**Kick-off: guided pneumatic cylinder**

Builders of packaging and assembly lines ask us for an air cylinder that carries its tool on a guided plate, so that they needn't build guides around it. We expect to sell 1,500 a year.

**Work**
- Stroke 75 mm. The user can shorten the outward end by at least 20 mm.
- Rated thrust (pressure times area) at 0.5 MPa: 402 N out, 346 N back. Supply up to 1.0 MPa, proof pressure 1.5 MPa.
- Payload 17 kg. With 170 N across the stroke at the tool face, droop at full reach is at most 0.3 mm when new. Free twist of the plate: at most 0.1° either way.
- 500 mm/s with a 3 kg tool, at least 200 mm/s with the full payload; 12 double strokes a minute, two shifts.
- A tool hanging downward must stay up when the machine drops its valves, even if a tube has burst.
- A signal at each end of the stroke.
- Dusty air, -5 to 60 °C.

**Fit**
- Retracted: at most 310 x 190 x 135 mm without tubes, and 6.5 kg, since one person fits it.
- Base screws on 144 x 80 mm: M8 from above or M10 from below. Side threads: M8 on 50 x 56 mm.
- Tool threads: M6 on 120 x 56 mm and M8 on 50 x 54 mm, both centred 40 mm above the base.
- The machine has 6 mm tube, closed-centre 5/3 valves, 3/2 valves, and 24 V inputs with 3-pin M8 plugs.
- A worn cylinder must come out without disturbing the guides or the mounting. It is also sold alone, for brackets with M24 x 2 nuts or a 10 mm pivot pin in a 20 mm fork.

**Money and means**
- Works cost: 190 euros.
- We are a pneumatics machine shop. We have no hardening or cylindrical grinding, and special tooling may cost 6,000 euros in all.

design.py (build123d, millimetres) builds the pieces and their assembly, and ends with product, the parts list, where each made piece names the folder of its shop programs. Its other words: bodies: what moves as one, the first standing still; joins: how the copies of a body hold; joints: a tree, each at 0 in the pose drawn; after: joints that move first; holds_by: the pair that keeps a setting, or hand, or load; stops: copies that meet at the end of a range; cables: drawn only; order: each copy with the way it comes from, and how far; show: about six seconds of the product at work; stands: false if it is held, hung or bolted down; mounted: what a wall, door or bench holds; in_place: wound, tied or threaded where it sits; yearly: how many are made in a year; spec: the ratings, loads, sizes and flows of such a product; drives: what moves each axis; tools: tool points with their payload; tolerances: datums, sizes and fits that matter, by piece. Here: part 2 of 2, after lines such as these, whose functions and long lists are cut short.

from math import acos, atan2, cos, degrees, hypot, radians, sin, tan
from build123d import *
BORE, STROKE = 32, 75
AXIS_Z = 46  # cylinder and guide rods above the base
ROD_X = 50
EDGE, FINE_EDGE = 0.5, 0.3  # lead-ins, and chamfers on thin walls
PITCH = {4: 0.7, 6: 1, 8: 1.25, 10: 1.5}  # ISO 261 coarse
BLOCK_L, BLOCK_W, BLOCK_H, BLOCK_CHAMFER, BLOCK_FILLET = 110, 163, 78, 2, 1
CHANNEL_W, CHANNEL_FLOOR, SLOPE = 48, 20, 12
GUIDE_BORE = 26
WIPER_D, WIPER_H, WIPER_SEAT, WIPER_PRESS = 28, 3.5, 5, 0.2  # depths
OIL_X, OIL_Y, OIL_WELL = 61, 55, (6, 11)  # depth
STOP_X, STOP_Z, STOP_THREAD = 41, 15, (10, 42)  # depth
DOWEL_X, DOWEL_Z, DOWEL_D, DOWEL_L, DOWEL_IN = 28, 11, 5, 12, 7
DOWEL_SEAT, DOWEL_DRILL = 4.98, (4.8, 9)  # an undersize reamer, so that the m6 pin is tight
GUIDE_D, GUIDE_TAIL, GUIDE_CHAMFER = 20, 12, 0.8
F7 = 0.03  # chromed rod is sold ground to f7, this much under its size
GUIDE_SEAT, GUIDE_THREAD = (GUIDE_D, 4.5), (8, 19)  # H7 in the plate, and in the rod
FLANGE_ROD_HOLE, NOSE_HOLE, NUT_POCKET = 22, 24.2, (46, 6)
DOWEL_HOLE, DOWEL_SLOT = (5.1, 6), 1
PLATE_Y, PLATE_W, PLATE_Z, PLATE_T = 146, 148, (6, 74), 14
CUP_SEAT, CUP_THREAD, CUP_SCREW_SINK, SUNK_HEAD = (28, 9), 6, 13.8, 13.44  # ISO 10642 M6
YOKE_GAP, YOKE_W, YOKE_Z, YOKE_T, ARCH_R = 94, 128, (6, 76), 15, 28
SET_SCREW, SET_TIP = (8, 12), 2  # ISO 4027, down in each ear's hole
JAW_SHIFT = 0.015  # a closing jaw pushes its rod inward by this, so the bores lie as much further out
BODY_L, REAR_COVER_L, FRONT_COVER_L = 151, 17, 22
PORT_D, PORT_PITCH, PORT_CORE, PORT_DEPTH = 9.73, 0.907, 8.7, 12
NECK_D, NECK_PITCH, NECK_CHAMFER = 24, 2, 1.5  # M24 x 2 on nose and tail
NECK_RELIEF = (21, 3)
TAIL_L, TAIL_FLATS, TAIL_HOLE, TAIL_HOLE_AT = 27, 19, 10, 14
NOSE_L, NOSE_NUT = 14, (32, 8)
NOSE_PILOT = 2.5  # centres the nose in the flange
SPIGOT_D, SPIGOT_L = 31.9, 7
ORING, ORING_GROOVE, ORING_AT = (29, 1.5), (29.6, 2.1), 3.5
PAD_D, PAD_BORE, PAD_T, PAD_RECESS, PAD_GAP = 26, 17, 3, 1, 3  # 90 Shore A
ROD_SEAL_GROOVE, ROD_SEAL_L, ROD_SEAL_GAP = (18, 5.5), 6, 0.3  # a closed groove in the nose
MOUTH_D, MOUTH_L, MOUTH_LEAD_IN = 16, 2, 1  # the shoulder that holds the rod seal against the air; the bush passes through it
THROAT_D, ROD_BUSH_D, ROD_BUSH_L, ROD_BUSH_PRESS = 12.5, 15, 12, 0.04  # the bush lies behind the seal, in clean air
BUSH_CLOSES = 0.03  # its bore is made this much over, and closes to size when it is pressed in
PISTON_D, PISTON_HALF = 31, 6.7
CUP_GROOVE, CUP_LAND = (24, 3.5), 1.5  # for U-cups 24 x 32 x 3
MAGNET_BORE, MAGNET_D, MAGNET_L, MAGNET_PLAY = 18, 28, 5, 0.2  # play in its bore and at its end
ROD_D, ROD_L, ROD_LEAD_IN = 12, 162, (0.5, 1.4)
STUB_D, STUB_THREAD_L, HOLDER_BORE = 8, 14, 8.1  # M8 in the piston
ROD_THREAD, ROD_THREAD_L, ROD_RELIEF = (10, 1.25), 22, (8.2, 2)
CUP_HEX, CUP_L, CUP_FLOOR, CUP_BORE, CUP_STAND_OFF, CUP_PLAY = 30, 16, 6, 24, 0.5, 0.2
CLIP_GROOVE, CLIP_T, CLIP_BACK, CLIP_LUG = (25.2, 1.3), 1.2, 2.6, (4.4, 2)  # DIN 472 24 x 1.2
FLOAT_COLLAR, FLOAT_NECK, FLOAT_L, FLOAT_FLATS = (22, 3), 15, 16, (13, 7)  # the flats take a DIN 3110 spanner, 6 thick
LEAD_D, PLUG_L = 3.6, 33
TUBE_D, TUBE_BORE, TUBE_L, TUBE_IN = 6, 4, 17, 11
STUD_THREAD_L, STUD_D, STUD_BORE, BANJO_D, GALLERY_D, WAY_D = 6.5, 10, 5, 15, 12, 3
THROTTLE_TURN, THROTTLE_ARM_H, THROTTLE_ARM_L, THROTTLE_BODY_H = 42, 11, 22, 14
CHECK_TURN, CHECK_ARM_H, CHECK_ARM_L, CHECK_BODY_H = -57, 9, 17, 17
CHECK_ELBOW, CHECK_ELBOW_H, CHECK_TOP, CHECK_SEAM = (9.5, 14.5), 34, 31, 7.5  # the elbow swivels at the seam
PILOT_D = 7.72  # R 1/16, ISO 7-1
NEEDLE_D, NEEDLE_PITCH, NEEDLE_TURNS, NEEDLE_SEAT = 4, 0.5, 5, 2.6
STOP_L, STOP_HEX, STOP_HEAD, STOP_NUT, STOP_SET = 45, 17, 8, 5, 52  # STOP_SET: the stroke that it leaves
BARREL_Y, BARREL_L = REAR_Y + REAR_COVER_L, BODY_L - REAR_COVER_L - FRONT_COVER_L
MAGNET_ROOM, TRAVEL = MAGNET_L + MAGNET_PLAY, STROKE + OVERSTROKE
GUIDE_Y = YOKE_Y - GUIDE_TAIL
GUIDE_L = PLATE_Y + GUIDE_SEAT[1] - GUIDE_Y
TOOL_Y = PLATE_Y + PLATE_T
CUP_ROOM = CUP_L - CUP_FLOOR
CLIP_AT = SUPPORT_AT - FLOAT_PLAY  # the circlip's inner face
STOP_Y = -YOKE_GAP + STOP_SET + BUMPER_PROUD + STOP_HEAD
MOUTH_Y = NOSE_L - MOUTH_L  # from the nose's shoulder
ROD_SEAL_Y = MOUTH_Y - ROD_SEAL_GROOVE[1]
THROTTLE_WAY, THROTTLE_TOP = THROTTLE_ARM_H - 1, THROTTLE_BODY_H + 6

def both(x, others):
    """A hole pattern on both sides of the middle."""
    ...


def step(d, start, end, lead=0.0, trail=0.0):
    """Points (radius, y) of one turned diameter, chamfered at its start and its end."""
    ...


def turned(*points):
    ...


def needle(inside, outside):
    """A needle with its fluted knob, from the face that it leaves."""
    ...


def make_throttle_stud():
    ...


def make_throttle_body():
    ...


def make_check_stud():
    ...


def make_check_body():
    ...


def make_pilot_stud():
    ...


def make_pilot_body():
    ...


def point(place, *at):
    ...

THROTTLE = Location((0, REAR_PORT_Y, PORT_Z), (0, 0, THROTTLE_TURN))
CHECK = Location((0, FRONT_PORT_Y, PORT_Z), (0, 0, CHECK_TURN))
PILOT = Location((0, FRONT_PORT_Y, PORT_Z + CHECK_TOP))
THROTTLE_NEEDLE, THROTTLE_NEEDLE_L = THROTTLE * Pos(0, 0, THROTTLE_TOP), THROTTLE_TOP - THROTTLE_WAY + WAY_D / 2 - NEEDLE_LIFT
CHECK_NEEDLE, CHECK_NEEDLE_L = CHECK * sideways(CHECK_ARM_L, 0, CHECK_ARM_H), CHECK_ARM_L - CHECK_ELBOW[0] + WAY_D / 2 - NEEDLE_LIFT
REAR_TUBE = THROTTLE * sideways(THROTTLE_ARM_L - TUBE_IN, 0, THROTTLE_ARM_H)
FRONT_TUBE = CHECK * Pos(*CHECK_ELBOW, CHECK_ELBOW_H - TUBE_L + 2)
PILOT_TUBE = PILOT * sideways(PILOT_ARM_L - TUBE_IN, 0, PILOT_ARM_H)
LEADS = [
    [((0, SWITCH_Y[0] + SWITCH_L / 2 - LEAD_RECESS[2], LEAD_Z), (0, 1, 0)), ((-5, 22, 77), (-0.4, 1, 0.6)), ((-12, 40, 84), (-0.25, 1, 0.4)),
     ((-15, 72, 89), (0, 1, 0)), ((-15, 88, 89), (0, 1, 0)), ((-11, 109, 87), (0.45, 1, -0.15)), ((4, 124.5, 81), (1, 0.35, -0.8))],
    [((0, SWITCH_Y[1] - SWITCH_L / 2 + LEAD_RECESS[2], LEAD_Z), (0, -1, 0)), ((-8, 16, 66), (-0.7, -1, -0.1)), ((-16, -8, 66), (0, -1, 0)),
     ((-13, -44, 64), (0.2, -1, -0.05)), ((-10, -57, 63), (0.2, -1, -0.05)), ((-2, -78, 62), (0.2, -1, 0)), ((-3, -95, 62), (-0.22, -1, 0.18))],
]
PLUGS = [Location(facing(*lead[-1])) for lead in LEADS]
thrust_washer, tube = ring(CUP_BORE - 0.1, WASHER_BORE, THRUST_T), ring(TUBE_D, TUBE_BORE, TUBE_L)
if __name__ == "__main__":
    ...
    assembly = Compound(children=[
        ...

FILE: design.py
        THROTTLE * make_throttle_stud(),  # Throttle stud-1
        THROTTLE * make_throttle_body(),  # Throttle body-1
        THROTTLE_NEEDLE * needle(THROTTLE_NEEDLE_L, 9),  # Throttle needle-1
        CHECK * make_check_stud(),  # Check valve stud-1
        CHECK * make_check_body(),  # Check valve body-1
        CHECK_NEEDLE * turned(*step(9, -2, 0), *step(11.5, 0, 5, 0, EDGE), *step(NEEDLE_D, 5, -2)),  # Check valve gland-1
        CHECK_NEEDLE * needle(CHECK_NEEDLE_L, 13),  # Check valve needle-1
        PILOT * make_pilot_stud(),  # Pilot elbow stud-1
        PILOT * make_pilot_body(),  # Pilot elbow body-1
        *[place * tube for place in (REAR_TUBE, PILOT_TUBE)],  # Black tube
        FRONT_TUBE * tube,  # Blue tube-1
    ])


def made(folder, material, finish, **more):
    return {"folder": folder, "material": material, "finish": finish, **more}


def bought(name, material, finish, grams, **more):
    return {"bought": name, "material": material, "finish": finish, "grams": grams, **more}


def thread(male, d, pitch, start, end):
    return {"male": male, "d": d, "pitch": pitch, "from": list(start), "to": list(end)}


def copies(name, count):
    return [f"{name}-{k + 1}" for k in range(count)]


def put(names, way, travel, **more):
    return {"put": [names] if isinstance(names, str) else names, "from": way, "travel": travel, **more}


def seat(at, size, **more):
    return {"at": list(at), "size": size, **more}


def spigot_seats(shoulder, way):
    """Limits of a cover's spigot, its O-ring groove and the pad's recess."""
    groove = ORING_AT + ORING_GROOVE[1] / 2
    return [seat((0, shoulder + way * (groove + 1.5), SPIGOT_D / 2), "h9"), seat((0, shoulder + way * groove, ORING_GROOVE[0] / 2), "h9", ra=1.6),
            seat((0, shoulder + way * (SPIGOT_L - PAD_RECESS / 2), PAD_D / 2), "H11")]


UP, DOWN, AHEAD, BEHIND, RIGHT, LEFT = [0, 0, 1], [0, 0, -1], [0, 1, 0], [0, -1, 0], [1, 0, 0], [-1, 0, 0]
ALLOY = "aluminium 6061-T6"
SWITCH = "reed switch CS-100, 24 V DC 100 mA, two-wire lead with M8 plug"
THROTTLE_UNIT = "meter-out throttle valve, elbow, R1/8 x 6 mm tube"
CHECK_UNIT = "pilot check valve with throttle and hand bleed, R1/8 x 6 mm tube"
PILOT_UNIT = "push-in elbow, R1/16 x 6 mm tube"
STOP_UNIT = "stopper bolt M10 x 45, hexagon head with polyurethane bumper 90 Shore A"
PORT_THREAD = [thread(True, PORT_D, PORT_PITCH, (0, 0, 0), (0, 0, -STUD_THREAD_L))]
NEEDLE_THREAD = [thread(True, NEEDLE_D, NEEDLE_PITCH, (0, 0, -5), (0, 0, 4))]
NEEDLE_SHUT = -360 * NEEDLE_TURNS
CHECK_WAY = [cos(radians(CHECK_TURN)), sin(radians(CHECK_TURN)), 0]
STOP_TRAVEL = 360 * (-STOP_Y - STOP_NUT) / PITCH[10]
U_CUP_LIMITS = seat((0, CUP_LAND + CUP_GROOVE[1] / 2, CUP_GROOVE[0] / 2), "h9", ra=1.6)
ADJUSTED = {"stop lock nut": -STOP_TRAVEL, "stop bolt": STOP_TRAVEL}

product = {
    "name": "Guided pneumatic cylinder slide, 32 mm bore, 75 mm stroke",
    "yearly": 1500,
    "pieces": {
        "Guide block": made("guide_block", "aluminium 6063-T6", "anodised aluminium",
                            threads=[thread(False, 10, PITCH[10], (x, 0, z), (x, STOP_THREAD[1], z)) for x, z in both(STOP_X, [STOP_Z])]),
        "Cylinder flange": made("cylinder_flange", ALLOY, "#55544e anodised aluminium"),
        "Tool plate": made("tool_plate", ALLOY, "#1b1b1c anodised aluminium"),
        # The 4 mm wall beside each rod is the clamp's hinge, and bears 165 to 230 MPa with the screw at 5 N m.
        "Yoke": made("yoke", "aluminium 7075-T6", "#1b1b1c anodised aluminium"),
        "Guide rod": made("guide_rod", "hardened shaft steel", "chrome"),
        "Barrel": made("barrel", "stainless steel 304", "#9c998c stainless steel", set=True),
        "Rear cover": made("rear_cover", ALLOY, "anodised aluminium", threads=[thread(True, NECK_D, NECK_PITCH, (0, -TAIL_L, 0), (0, -NECK_RELIEF[1], 0))]),
        "Front cover": made("front_cover", ALLOY, "anodised aluminium", threads=[thread(True, NECK_D, NECK_PITCH, (0, NOSE_PILOT + NECK_RELIEF[1], 0), (0, NOSE_L, 0))]),
        "Piston": made("piston", ALLOY, "aluminium", threads=[thread(False, STUB_D, PITCH[8], (0, 0, 0), (0, PISTON_HALF + MAGNET_ROOM, 0))]),
        "Magnet holder": made("magnet_holder", ALLOY, "aluminium"),
        "Piston rod": made("piston_rod", "hardened shaft steel", "chrome", threads=[
            thread(True, STUB_D, PITCH[8], (0, 0, 0), (0, STUB_THREAD_L, 0)),
            thread(True, *ROD_THREAD, (0, ROD_L - ROD_THREAD_L + ROD_RELIEF[1], 0), (0, ROD_L, 0))]),
        "Rod bush": made("rod_bush", "sintered bronze", "bronze"),
        "End pad": made("end_pad", "rubber NBR", "black rubber"),
        "Coupling cup": made("coupling_cup", "free-cutting steel 11SMnPb30", "zinc steel"),
        "Coupling nut": made("coupling_nut", "free-cutting steel 11SMnPb30", "zinc steel", threads=[thread(False, *ROD_THREAD, (0, 0, 0), (0, FLOAT_L, 0))]),
        "Switch band": made("switch_band", "stainless steel 304", "stainless steel", flexible=True),
        "Band clamp": made("band_clamp", "stainless steel 304", "stainless steel"),
        "Guide bush": bought("oil-filled sintered bronze bush ISO 2795 20 x 26 x 25", "sintered bronze", "bronze", 37),
        "Oiler": bought("press-in ball oiler DIN 3410 F 6 x 6", "brass", "nickel", 1),
        "Wiper": bought("press-in rod wiper 20 x 28 x 3.5/5, NBR on a steel case", "rubber NBR", "black rubber", 2.5),
        "Piston seal": bought("pneumatic U-cup piston seal 24 x 32 x 3, NBR", "rubber NBR", "black rubber", 1),
        "Rod seal": bought("pneumatic rod seal with wiper lip 12 x 18 x 5.2/6, NBR", "rubber NBR", "black rubber", 0.9),
        "Cover seal": {"bought": "ORING 29x1.5", "material": "rubber NBR"},
        "Magnet": bought("plastic-bonded ring magnet 18 x 28 x 5, axial", "ferrite", "dark grey plastic", 6.5),
        "Wear ring": bought("split piston guide ring 28 x 32 x 4.8, glass-filled nylon", "PA6-GF30", "white plastic", 1),
        "Thrust washer": bought("thrust washer 17 x 24 x 1, acetal", "acetal (POM)", "white plastic", 0.3),
        "Support washer": bought("support washer DIN 988 S 17 x 24 x 1.5", "steel", "blackened steel", 2.6),
        "Circlip": bought("circlip for bores DIN 472 24 x 1.2", "spring steel", "blackened steel", 1.5, flexible=True),
        "Nose nut, thread lock": bought("cylinder mounting nut M24 x 2, 32 across flats", "steel", "zinc steel", 27, threads=[thread(False, NECK_D, NECK_PITCH, (0, 0, 0), (0, 0, NOSE_NUT[1]))]),
        "Rod lock nut": {"bought": "ISO4035 M10x1.25"},
        "Coupling screw, thread lock": {"bought": "ISO10642 M6x12"},
        "Dowel": {"bought": "ISO2338 5x12"},
        "Flange screw, thread lock": {"bought": "ISO4762 M6x20"},
        "Rod screw, thread lock": bought("low head cap screw DIN 7984 M8 x 20, 10.9", "steel", "blackened steel", 11, threads=[thread(True, 8, PITCH[8], (0, 0, 0), (0, 0, -20))]),
        "Yoke clamp screw, thread lock": {"bought": "ISO4762 M8x25", "finish": "zinc steel"},
        "Yoke set screw, thread lock": bought("cone point set screw ISO 4027 M8 x 12", "steel", "blackened steel", 3,
                                              threads=[thread(True, SET_SCREW[0], PITCH[8], (0, 0, 0), (0, 0, (SET_SCREW[0] - SET_TIP) / 2 - SET_SCREW[1]))]),
        "Side screw": {"bought": "ISO4762 M8x12", "finish": "zinc steel"},
        "Stop bolt": bought(STOP_UNIT, "steel", "#a39a6e zinc steel", 38, threads=[thread(True, 10, PITCH[10], (0, 0, 0), (0, 0, -STOP_L))]),
        "Stop bumper": bought(STOP_UNIT, "TPU", "#4a3f38 rubber", 1.3),
        "Stop lock nut": {"bought": "ISO4035 M10", "finish": "#a39a6e zinc steel"},
        # Type SP, which is hard enough to clinch into stainless sheet.
        "Clinch nut": {"bought": "CLINCH M4", "material": "hardened stainless steel", "finish": "stainless steel"},
        "Band screw": {"bought": "ISO4026 M4x10", "finish": "blackened steel"},
        "Band lock nut": {"bought": "ISO4032 M4", "finish": "#a39a6e zinc steel"},
        "Reed switch": bought(SWITCH, "PC", "#6b6a4e plastic", 8),
        "Plug body": bought(SWITCH, "PVC", "black plastic", 3),
        "Plug shell": bought(SWITCH, "brass", "nickel", 3),
        "Lead tag": bought("flag label for cables", "PET", "white plastic", 0.2, flexible=True),
        "Folded lead tag": bought("flag label for cables, folded back", "PET", "#c4c4c0 plastic", 0.15, flexible=True),
        "Throttle stud": bought(THROTTLE_UNIT, "brass", "nickel", 12, threads=PORT_THREAD + [thread(False, NEEDLE_D, NEEDLE_PITCH, (0, 0, THROTTLE_TOP), (0, 0, THROTTLE_BODY_H))]),
        "Throttle body": bought(THROTTLE_UNIT, "PBT-GF30", "black plastic", 4),
        "Throttle needle": bought(THROTTLE_UNIT, "brass", "black plastic", 3, threads=NEEDLE_THREAD),
        "Check valve stud": bought(CHECK_UNIT, "brass", "nickel", 22, threads=PORT_THREAD + [thread(False, PILOT_D, PORT_PITCH, (0, 0, CHECK_TOP), (0, 0, CHECK_TOP - 7))]),
        "Check valve body": bought(CHECK_UNIT, "PBT-GF30", "#dddbc8 plastic", 8),
        "Check valve gland": bought(CHECK_UNIT, "brass", "nickel", 4, threads=[thread(False, NEEDLE_D, NEEDLE_PITCH, (0, 0, -2), (0, 0, 5))]),
        "Check valve needle": bought(CHECK_UNIT, "brass", "#dddbc8 plastic", 3, threads=NEEDLE_THREAD),
        "Pilot elbow stud": bought(PILOT_UNIT, "brass", "nickel", 5, threads=[thread(True, PILOT_D, PORT_PITCH, (0, 0, 0), (0, 0, -6))]),
        "Pilot elbow body": bought(PILOT_UNIT, "PBT-GF30", "black plastic", 3),
        "Black tube": bought("polyurethane tube 6 x 4, black", "TPU", "black plastic", 0.3),
        "Blue tube": bought("polyurethane tube 6 x 4, blue", "TPU", "#2f8a9a plastic", 0.3),
    },
    "bodies": {
        "base": ["Guide block-1"],
        "slide": ["Tool plate-1", "Yoke-1", "Piston rod-1", "Piston-1", "Magnet holder-1", "Magnet-1", "Wear ring-1", "Rod lock nut-1",
                  "Coupling nut-1", "Coupling cup-1", "Support washer-1", "Circlip-1", "Coupling screw, thread lock-1",
                  *[c for name in ("Guide rod", "Rod screw, thread lock", "Yoke clamp screw, thread lock", "Yoke set screw, thread lock", "Piston seal", "Thrust washer") for c in copies(name, 2)]],
        "stop bolt": ["Stop bolt-1", "Stop bumper-1"],
        "stop lock nut": ["Stop lock nut-1"],
        "rear needle": ["Throttle needle-1"],
        "front needle": ["Check valve needle-1"],
    },
    "joins": [
        *[[c, "Guide block-1", "press"] for c in copies("Guide bush", 4) + copies("Wiper", 4) + copies("Oiler", 2) + copies("Dowel", 2)],
        ["Rod bush-1", "Front cover-1", "press"],
        # The barrel's ends are rolled into the covers' grooves.
        ["Barrel-1", "Rear cover-1", "crimp"], ["Barrel-1", "Front cover-1", "crimp"],
        ["End pad-1", "Rear cover-1", "glue"], ["End pad-2", "Front cover-1", "glue"],
        ["Piston-1", "Piston rod-1", "glue"], ["Magnet holder-1", "Piston rod-1", "glue"],
        # Each clamp holds 2.5 kN along its rod by friction, and the set screw's cone in the rod's groove 3 kN more.
        *[["Yoke-1", c, "clamp"] for c in copies("Guide rod", 2)],
        *[[f"Clinch nut-{k}", f"Band clamp-{k}", "press"] for k in (1, 2)],
        # The band screw bears on the switch and lifts the clamp, which draws the band tight; slacken it to move the switch.
        *[[c, "Barrel-1", "clamp"] for c in copies("Switch band", 2)],
        ["Circlip-1", "Coupling cup-1", "snap"],
        ["Stop bumper-1", "Stop bolt-1", "glue"],
        # Each plug is sold moulded over its shell and its lead
        *[[f"Plug body-{k}", f"Plug shell-{k}", "press"] for k in (1, 2)],
        # The tubes are held by the fittings' push-in collets, and come out when the ring is pressed
        ["Black tube-1", "Throttle body-1", "press"], ["Black tube-2", "Pilot elbow body-1", "press"], ["Blue tube-1", "Check valve body-1", "press"],
    ],
    "joints": [
        # As set, the yoke meets the stop bolt's bumper at STOP_SET; screwed right in, the bolt leaves the whole stroke to the pads.
        {"name": "stroke", "type": "slide", "on": "base", "moves": "slide", "at": [0, BLOCK_L / 2, AXIS_Z], "axis": AHEAD, "range": [0, TRAVEL], "after": ADJUSTED},
        # The bolt can be unscrewed altogether; its range ends where 1.6 diameters of thread hold it
        {"name": "stop bolt", "type": "screw", "on": "base", "moves": "stop bolt", "at": [-STOP_X, 0, STOP_Z], "axis": AHEAD, "pitch": PITCH[10],
         "range": [0, STOP_TRAVEL], "after": {"stop lock nut": -STOP_TRAVEL}, "holds_by": ["Stop lock nut-1", "Guide block-1"]},
        {"name": "stop lock nut", "type": "screw", "on": "stop bolt", "moves": "stop lock nut", "at": [-STOP_X, 0, STOP_Z], "axis": AHEAD, "pitch": PITCH[10],
         "range": [-STOP_TRAVEL, 0], "holds_by": ["Stop lock nut-1", "Guide block-1"]},
        {"name": "rear throttle", "type": "screw", "on": "base", "moves": "rear needle", "at": point(THROTTLE_NEEDLE, 0, 0, 0), "axis": UP, "pitch": NEEDLE_PITCH,
         "range": [NEEDLE_SHUT, 0], "holds_by": ["Throttle needle-1", "Throttle stud-1"]},
        {"name": "front throttle", "type": "screw", "on": "base", "moves": "front needle", "at": point(CHECK_NEEDLE, 0, 0, 0), "axis": CHECK_WAY, "pitch": NEEDLE_PITCH,
         "range": [NEEDLE_SHUT, 0], "holds_by": ["Check valve needle-1", "Check valve gland-1"]},
    ],
    "stops": [
        {"joint": "stroke", "at": 0, "between": ["Piston-1", "End pad-1"]},
        {"joint": "stroke", "at": TRAVEL, "between": ["Magnet holder-1", "End pad-2"]},
    ],
    # Thrust outward at 0.5 MPa, and at 1.0 MPa, should the regulator fail; inward it is 346 and 691 N.
    # Pads and bumper are rated for 0.65 J a stroke, which is full speed with 3 kg; for the whole payload the throttles are set to 260 mm/s.
    # At 1.0 MPa a pad then gives 1 of its 2 mm at 3 kN, and the bumper 1.6 of its 5 mm at 2.4 kN. A stray 2.4 J bottoms neither.
    "drives": [{"joint": "stroke", "by": ["Barrel-1", "Piston-1"], "rated": 402, "peak": 804, "speed": 500}],
    "tools": [{"on": "Tool plate-1", "at": [0, TOOL_Y, AXIS_Z], "payload_kg": 17}],
    # Supply: air at up to 1.0 MPa, which a relieving regulator brings down to 0.6 MPa ahead of the machine's 5/3 valve.
    # That valve is shut in its centre, and feeds both fittings by 6 mm tube.
    # The pilot elbow has a line of its own from a 3/2 valve. Its coil is wired in parallel with the 5/3 valve's outward coil,
    # so that the check valve is held open on the outward stroke only.
    # The stop button cuts the coils of both valves. That cuts off the supply and shuts both chambers at balanced pressures, so the slide
    # stands within about 10 mm and keeps its load. Venting the rear line alone would drive it home, so the dump valve lies ahead of the 5/3 valve.
    # The chambers stay charged: for service, lower the load or run a level slide fully out, and lock off the supply.
    # Then press the check valve's hand bleed, and after it open the bleed valve in the rear line.
    # The machine guards the gaps at the stop bolt and behind the tool plate, and the hand bleed, which would let a raised tool come down.
    # One rail: 24 V DC, 100 mA at most, from the machine's controller. Each reed switch closes it to one input,
    # through the two cores of its lead and pins 1 and 4 of its plug. The front switch is set to the stop bolt's stroke;
    # for the whole stroke its band is slid 25 forward and turned 20 degrees to the left, clear of the check valve.
    "cables": [{"d": LEAD_D, "finish": "#5c5e5e plastic", "through": [["base", list(at), list(way)] for at, way in lead] + [["base", point(plug, 0, 0, PLUG_L - 12), list(lead[-1][1])]]}
               for lead, plug in zip(LEADS, PLUGS)],
    # Torques in N m: piston 8, nose nut 40, M10 lock nuts 15, flange and coupling screws 8, rod screws 20 against the rods' flats,
    # yoke set screws 5 and then its clamp screws 5, fittings 7 on their sealant, band screws 0.1 and their nuts 1.
    # The rod seal is folded into its groove, and the greased rod follows with a sleeve over its thread.
    # The barrel goes over the piston's seals through a tapered fitting sleeve. The block is packed with grease before the rods go in.
    "order": [
        {"group": "front cover", "steps": [
            {"put": ["Front cover-1"]}, put("Rod bush-1", AHEAD, 25), put("Rod seal-1", AHEAD, 10), put("Cover seal-2", BEHIND, 10), put("End pad-2", BEHIND, 10)]},
        {"group": "rear cover", "steps": [{"put": ["Rear cover-1"]}, put("Cover seal-1", AHEAD, 10), put("End pad-1", AHEAD, 10)]},
        {"group": "piston", "steps": [
            {"put": ["Piston rod-1"]}, put("Magnet holder-1", BEHIND, 25), put("Piston seal-2", AHEAD, 160), put("Magnet-1", BEHIND, 20),
            put("Wear ring-1", BEHIND, 20), put("Piston-1", BEHIND, 20), put("Piston seal-1", BEHIND, 10)]},
        {"group": "coupling", "steps": [
            {"put": ["Coupling cup-1"]}, put("Thrust washer-1", BEHIND, 15), put("Coupling nut-1", BEHIND, 15), put("Thrust washer-2", BEHIND, 15),
            put("Support washer-1", BEHIND, 15), put("Circlip-1", BEHIND, 15)]},
        # Each band is hooked into its clamp on the bench; the slack loop then slides over the barrel's open end, and the switch under the clamp.
        *[{"group": f"band {k}", "steps": [{"put": [f"Band clamp-{k}"]}, put(f"Clinch nut-{k}", DOWN, 15), put(f"Switch band-{k}", DOWN, 15)]} for k in (1, 2)],
        {"group": "cylinder", "steps": [
            {"put": ["@front cover"]}, put("@piston", BEHIND, 90), put("Barrel-1", BEHIND, 115), put("@band 2", BEHIND, 80), put("@band 1", BEHIND, 30),
            put("@rear cover", BEHIND, 15),
            put("Cylinder flange-1", AHEAD, 45), put("Nose nut, thread lock-1", AHEAD, 40), put("Rod lock nut-1", AHEAD, 25), put("@coupling", AHEAD, 20),
            *[{"put": [f"Reed switch-{k}", f"Plug body-{k}", f"Plug shell-{k}"], "path": [[0, 22, 0], [0, 0, 30]]} for k in (1, 2)],
            put(copies("Band screw", 2), UP, 15), put(copies("Band lock nut", 2), UP, 10)]},
        {"group": "stop", "steps": [{"put": ["Stop bolt-1", "Stop bumper-1"]}, put("Stop lock nut-1", AHEAD, 25)]},
        {"put": ["Guide block-1"]},
        put(["Guide bush-1", "Guide bush-2"], BEHIND, 35), put(["Guide bush-3", "Guide bush-4"], AHEAD, 35),
        put(["Wiper-1", "Wiper-2"], BEHIND, 10), put(["Wiper-3", "Wiper-4"], AHEAD, 10), put(copies("Dowel", 2), AHEAD, 10), put(copies("Oiler", 2), UP, 15),
        put("@cylinder", AHEAD, 185), put(copies("Flange screw, thread lock", 4), AHEAD, 30),
        put("Guide rod-1", AHEAD, 250), put("Guide rod-2", AHEAD, 250), put("Tool plate-1", AHEAD, 15),
        put(copies("Rod screw, thread lock", 2), AHEAD, 30), put("Coupling screw, thread lock-1", AHEAD, 15),
        put("@stop", BEHIND, 20), put("Yoke-1", BEHIND, 30),
        put(copies("Yoke set screw, thread lock", 2), UP, 25), put("Yoke clamp screw, thread lock-1", LEFT, 35), put("Yoke clamp screw, thread lock-2", RIGHT, 35),
        put("Side screw-1", RIGHT, 15),
        put(["Throttle stud-1", "Throttle body-1", "Throttle needle-1"], UP, 30),
        put(["Check valve stud-1", "Check valve body-1", "Check valve gland-1", "Check valve needle-1"], UP, 30),
        put(["Pilot elbow stud-1", "Pilot elbow body-1"], UP, 15),
        put("Black tube-1", [cos(radians(THROTTLE_TURN)), sin(radians(THROTTLE_TURN)), 0], 12), put("Black tube-2", RIGHT, 12), put("Blue tube-1", UP, 20),
        {"put": ["Lead tag-1", "Folded lead tag-1"], "in_place": "wound"},
    ],
    "show": [
        {"move": {"stroke": STOP_SET}, "seconds": 0.9}, {"move": {"stroke": 0}, "seconds": 0.9},
        {"move": {"stop lock nut": -STOP_TRAVEL}, "seconds": 0.6}, {"move": {"stop bolt": STOP_TRAVEL}, "seconds": 0.6},
        {"move": {"stroke": STROKE}, "seconds": 1}, {"move": {"stroke": 0}, "seconds": 1}, {"move": {"stroke": STROKE}, "seconds": 0.6}, {"move": {"stroke": 0}, "seconds": 0.6},
    ],
    # The rods' centres differ by 0.06 at most between block, plate and yoke, which is the least play in the bushes.
    "tolerances": {
        "Guide block": {"general": "ISO 2768-mK", "datums": [[0, BLOCK_L / 2, 0], [0, BLOCK_L, CHANNEL_FLOOR / 2], [-ROD_X, BLOCK_L / 2, AXIS_Z - GUIDE_BORE / 2]], "features": [
            *[seat((x, BLOCK_L / 2, z), "H7", d=GUIDE_BORE, position=0.02, ra=1.6) for x, z in both(ROD_X, [AXIS_Z])],
            *[seat((x, y, AXIS_Z), "H8", d=WIPER_D, ra=1.6) for x, y in both(ROD_X, (WIPER_SEAT / 2, BLOCK_L - WIPER_SEAT / 2))],
            *[seat((x, BLOCK_L - DOWEL_IN / 2, z), "H7", d=DOWEL_SEAT, position=0.05) for x, z in both(DOWEL_X, [DOWEL_Z])],
            *[seat((x, y, BLOCK_H - OIL_WELL[1] / 2), "H10", d=OIL_WELL[0]) for x, y in both(OIL_X, [OIL_Y])]]},
        "Cylinder flange": {"general": "ISO 2768-mK", "features": [
            seat((0, 3, AXIS_Z), "H10", d=NOSE_HOLE, position=0.1), seat((-DOWEL_X, 3, DOWEL_Z), "H11", d=DOWEL_HOLE[0], position=0.1)]},
        "Tool plate": {"general": "ISO 2768-mK", "datums": [[0, 0, PLATE_Z[0] + 2], [-ROD_X, GUIDE_SEAT[1] / 2, AXIS_Z - GUIDE_D / 2]], "features": [
            *[seat((x, GUIDE_SEAT[1] / 2, z), "H7", d=GUIDE_D, position=0.02) for x, z in both(ROD_X, [AXIS_Z])],
            seat((0, CUP_SEAT[1] / 2, AXIS_Z), "H10", d=CUP_SEAT[0], position=0.1)]},
        "Yoke": {"general": "ISO 2768-mK", "datums": [[0, 0, YOKE_Z[0] + 2], [GUIDE_D / 2 - ROD_X - JAW_SHIFT, YOKE_T / 2, AXIS_Z]], "features": [
            seat((x, YOKE_T / 4, z), "H7", d=GUIDE_D, position=0.02) for x, z in both(ROD_X + JAW_SHIFT, [AXIS_Z])]},
        "Guide rod": {"general": "ISO 2768-mK", "features": [seat((0, y, (GUIDE_D - F7) / 2), [-0.011, 0.01], ra=0.2) for y in (GUIDE_TAIL / 2, GUIDE_L / 2)]},
        "Piston rod": {"general": "ISO 2768-mK", "features": [seat((0, ROD_L / 2, (ROD_D - F7) / 2), [-0.004, 0.014], ra=0.2)]},
        "Barrel": {"general": "ISO 2768-mK", "features": [seat((0, BARREL_L / 2, BORE / 2), "H9", ra=0.4)]},
        "Front cover": {"general": "ISO 2768-mK", "features": [
            seat((0, 0, 0), "H7", d=ROD_BUSH_D, position=0.03), seat((0, MOUTH_Y + EDGE, MOUTH_D / 2), "H11"),
            seat((0, ROD_SEAL_Y + 1, ROD_SEAL_GROOVE[0] / 2), "H9", ra=0.8),
            seat((0, NOSE_PILOT / 2, NECK_D / 2), "h9"), *spigot_seats(-FRONT_COVER_L, -1)]},
        "Rear cover": {"general": "ISO 2768-mK", "features": spigot_seats(REAR_COVER_L, 1)},
        "Rod bush": {"general": "ISO 2768-mK", "features": [
            seat((0, ROD_BUSH_L / 2, (ROD_BUSH_D + ROD_BUSH_PRESS) / 2), "js7"), seat((0, ROD_BUSH_L / 2, (ROD_D + BUSH_CLOSES) / 2), "H7", ra=0.8)]},
        "Piston": {"general": "ISO 2768-mK", "features": [U_CUP_LIMITS, seat((0, PISTON_HALF + MAGNET_L / 2, (MAGNET_BORE - MAGNET_PLAY) / 2), "h10")]},
        "Magnet holder": {"general": "ISO 2768-mK", "features": [U_CUP_LIMITS, seat((0, PISTON_HALF / 2, HOLDER_BORE / 2), "H11")]},
        "Coupling cup": {"general": "ISO 2768-mK", "features": [
            seat((0, CUP_L - CUP_SEAT[1] / 2, (CUP_SEAT[0] - CUP_PLAY) / 2), "h10"), seat((0, (CLIP_AT + CUP_ROOM) / 2, CUP_BORE / 2), "H10"),
            seat((0, CLIP_AT - CLIP_GROOVE[1] / 2, CLIP_GROOVE[0] / 2), "H12")]},
    },
    "stands": False,
    "mounted": ["Guide block-1"],
    "spec": {
        "grams": 5500, "volts": 24, "celsius": [-5, 60],
        "size": [TOOL_Y - GUIDE_Y, None, None],
        # The ports are Rp 1/8, which has the sizes of G1/8
        "mates": [["Rear cover-1", "M24x2"], ["Rear cover-1", "G1/8"], ["Front cover-1", "G1/8"]],
        "work": [{"drive": "stroke", "by": "fluid", "out": "stroke", "travel": TRAVEL, "newtons": 346, "rated": 402}],
        "loads": [{"in": "Barrel-1", "bar": 15}, {"joint": "stroke", "newtons": 804}, {"on": "Tool plate-1", "newtons": 170, "way": DOWN, "at": [0, TOOL_Y, AXIS_Z]}],
        "flows": [
            {"of": "air", "bar": 10, "in": point(REAR_TUBE, 0, 0, TUBE_L - 1), "out": [0, BARREL_Y, AXIS_Z],
             "open": {"rear throttle": 0}, "shut": {"rear throttle": NEEDLE_SHUT}, "bore": 1.5},
            {"of": "air", "bar": 10, "in": point(FRONT_TUBE, 0, 0, TUBE_L - 1), "out": [0, BLOCK_L / 2, AXIS_Z + 11],
             "open": {"front throttle": 0}, "shut": {"front throttle": NEEDLE_SHUT}, "bore": 1.5},
        ],
    },
}
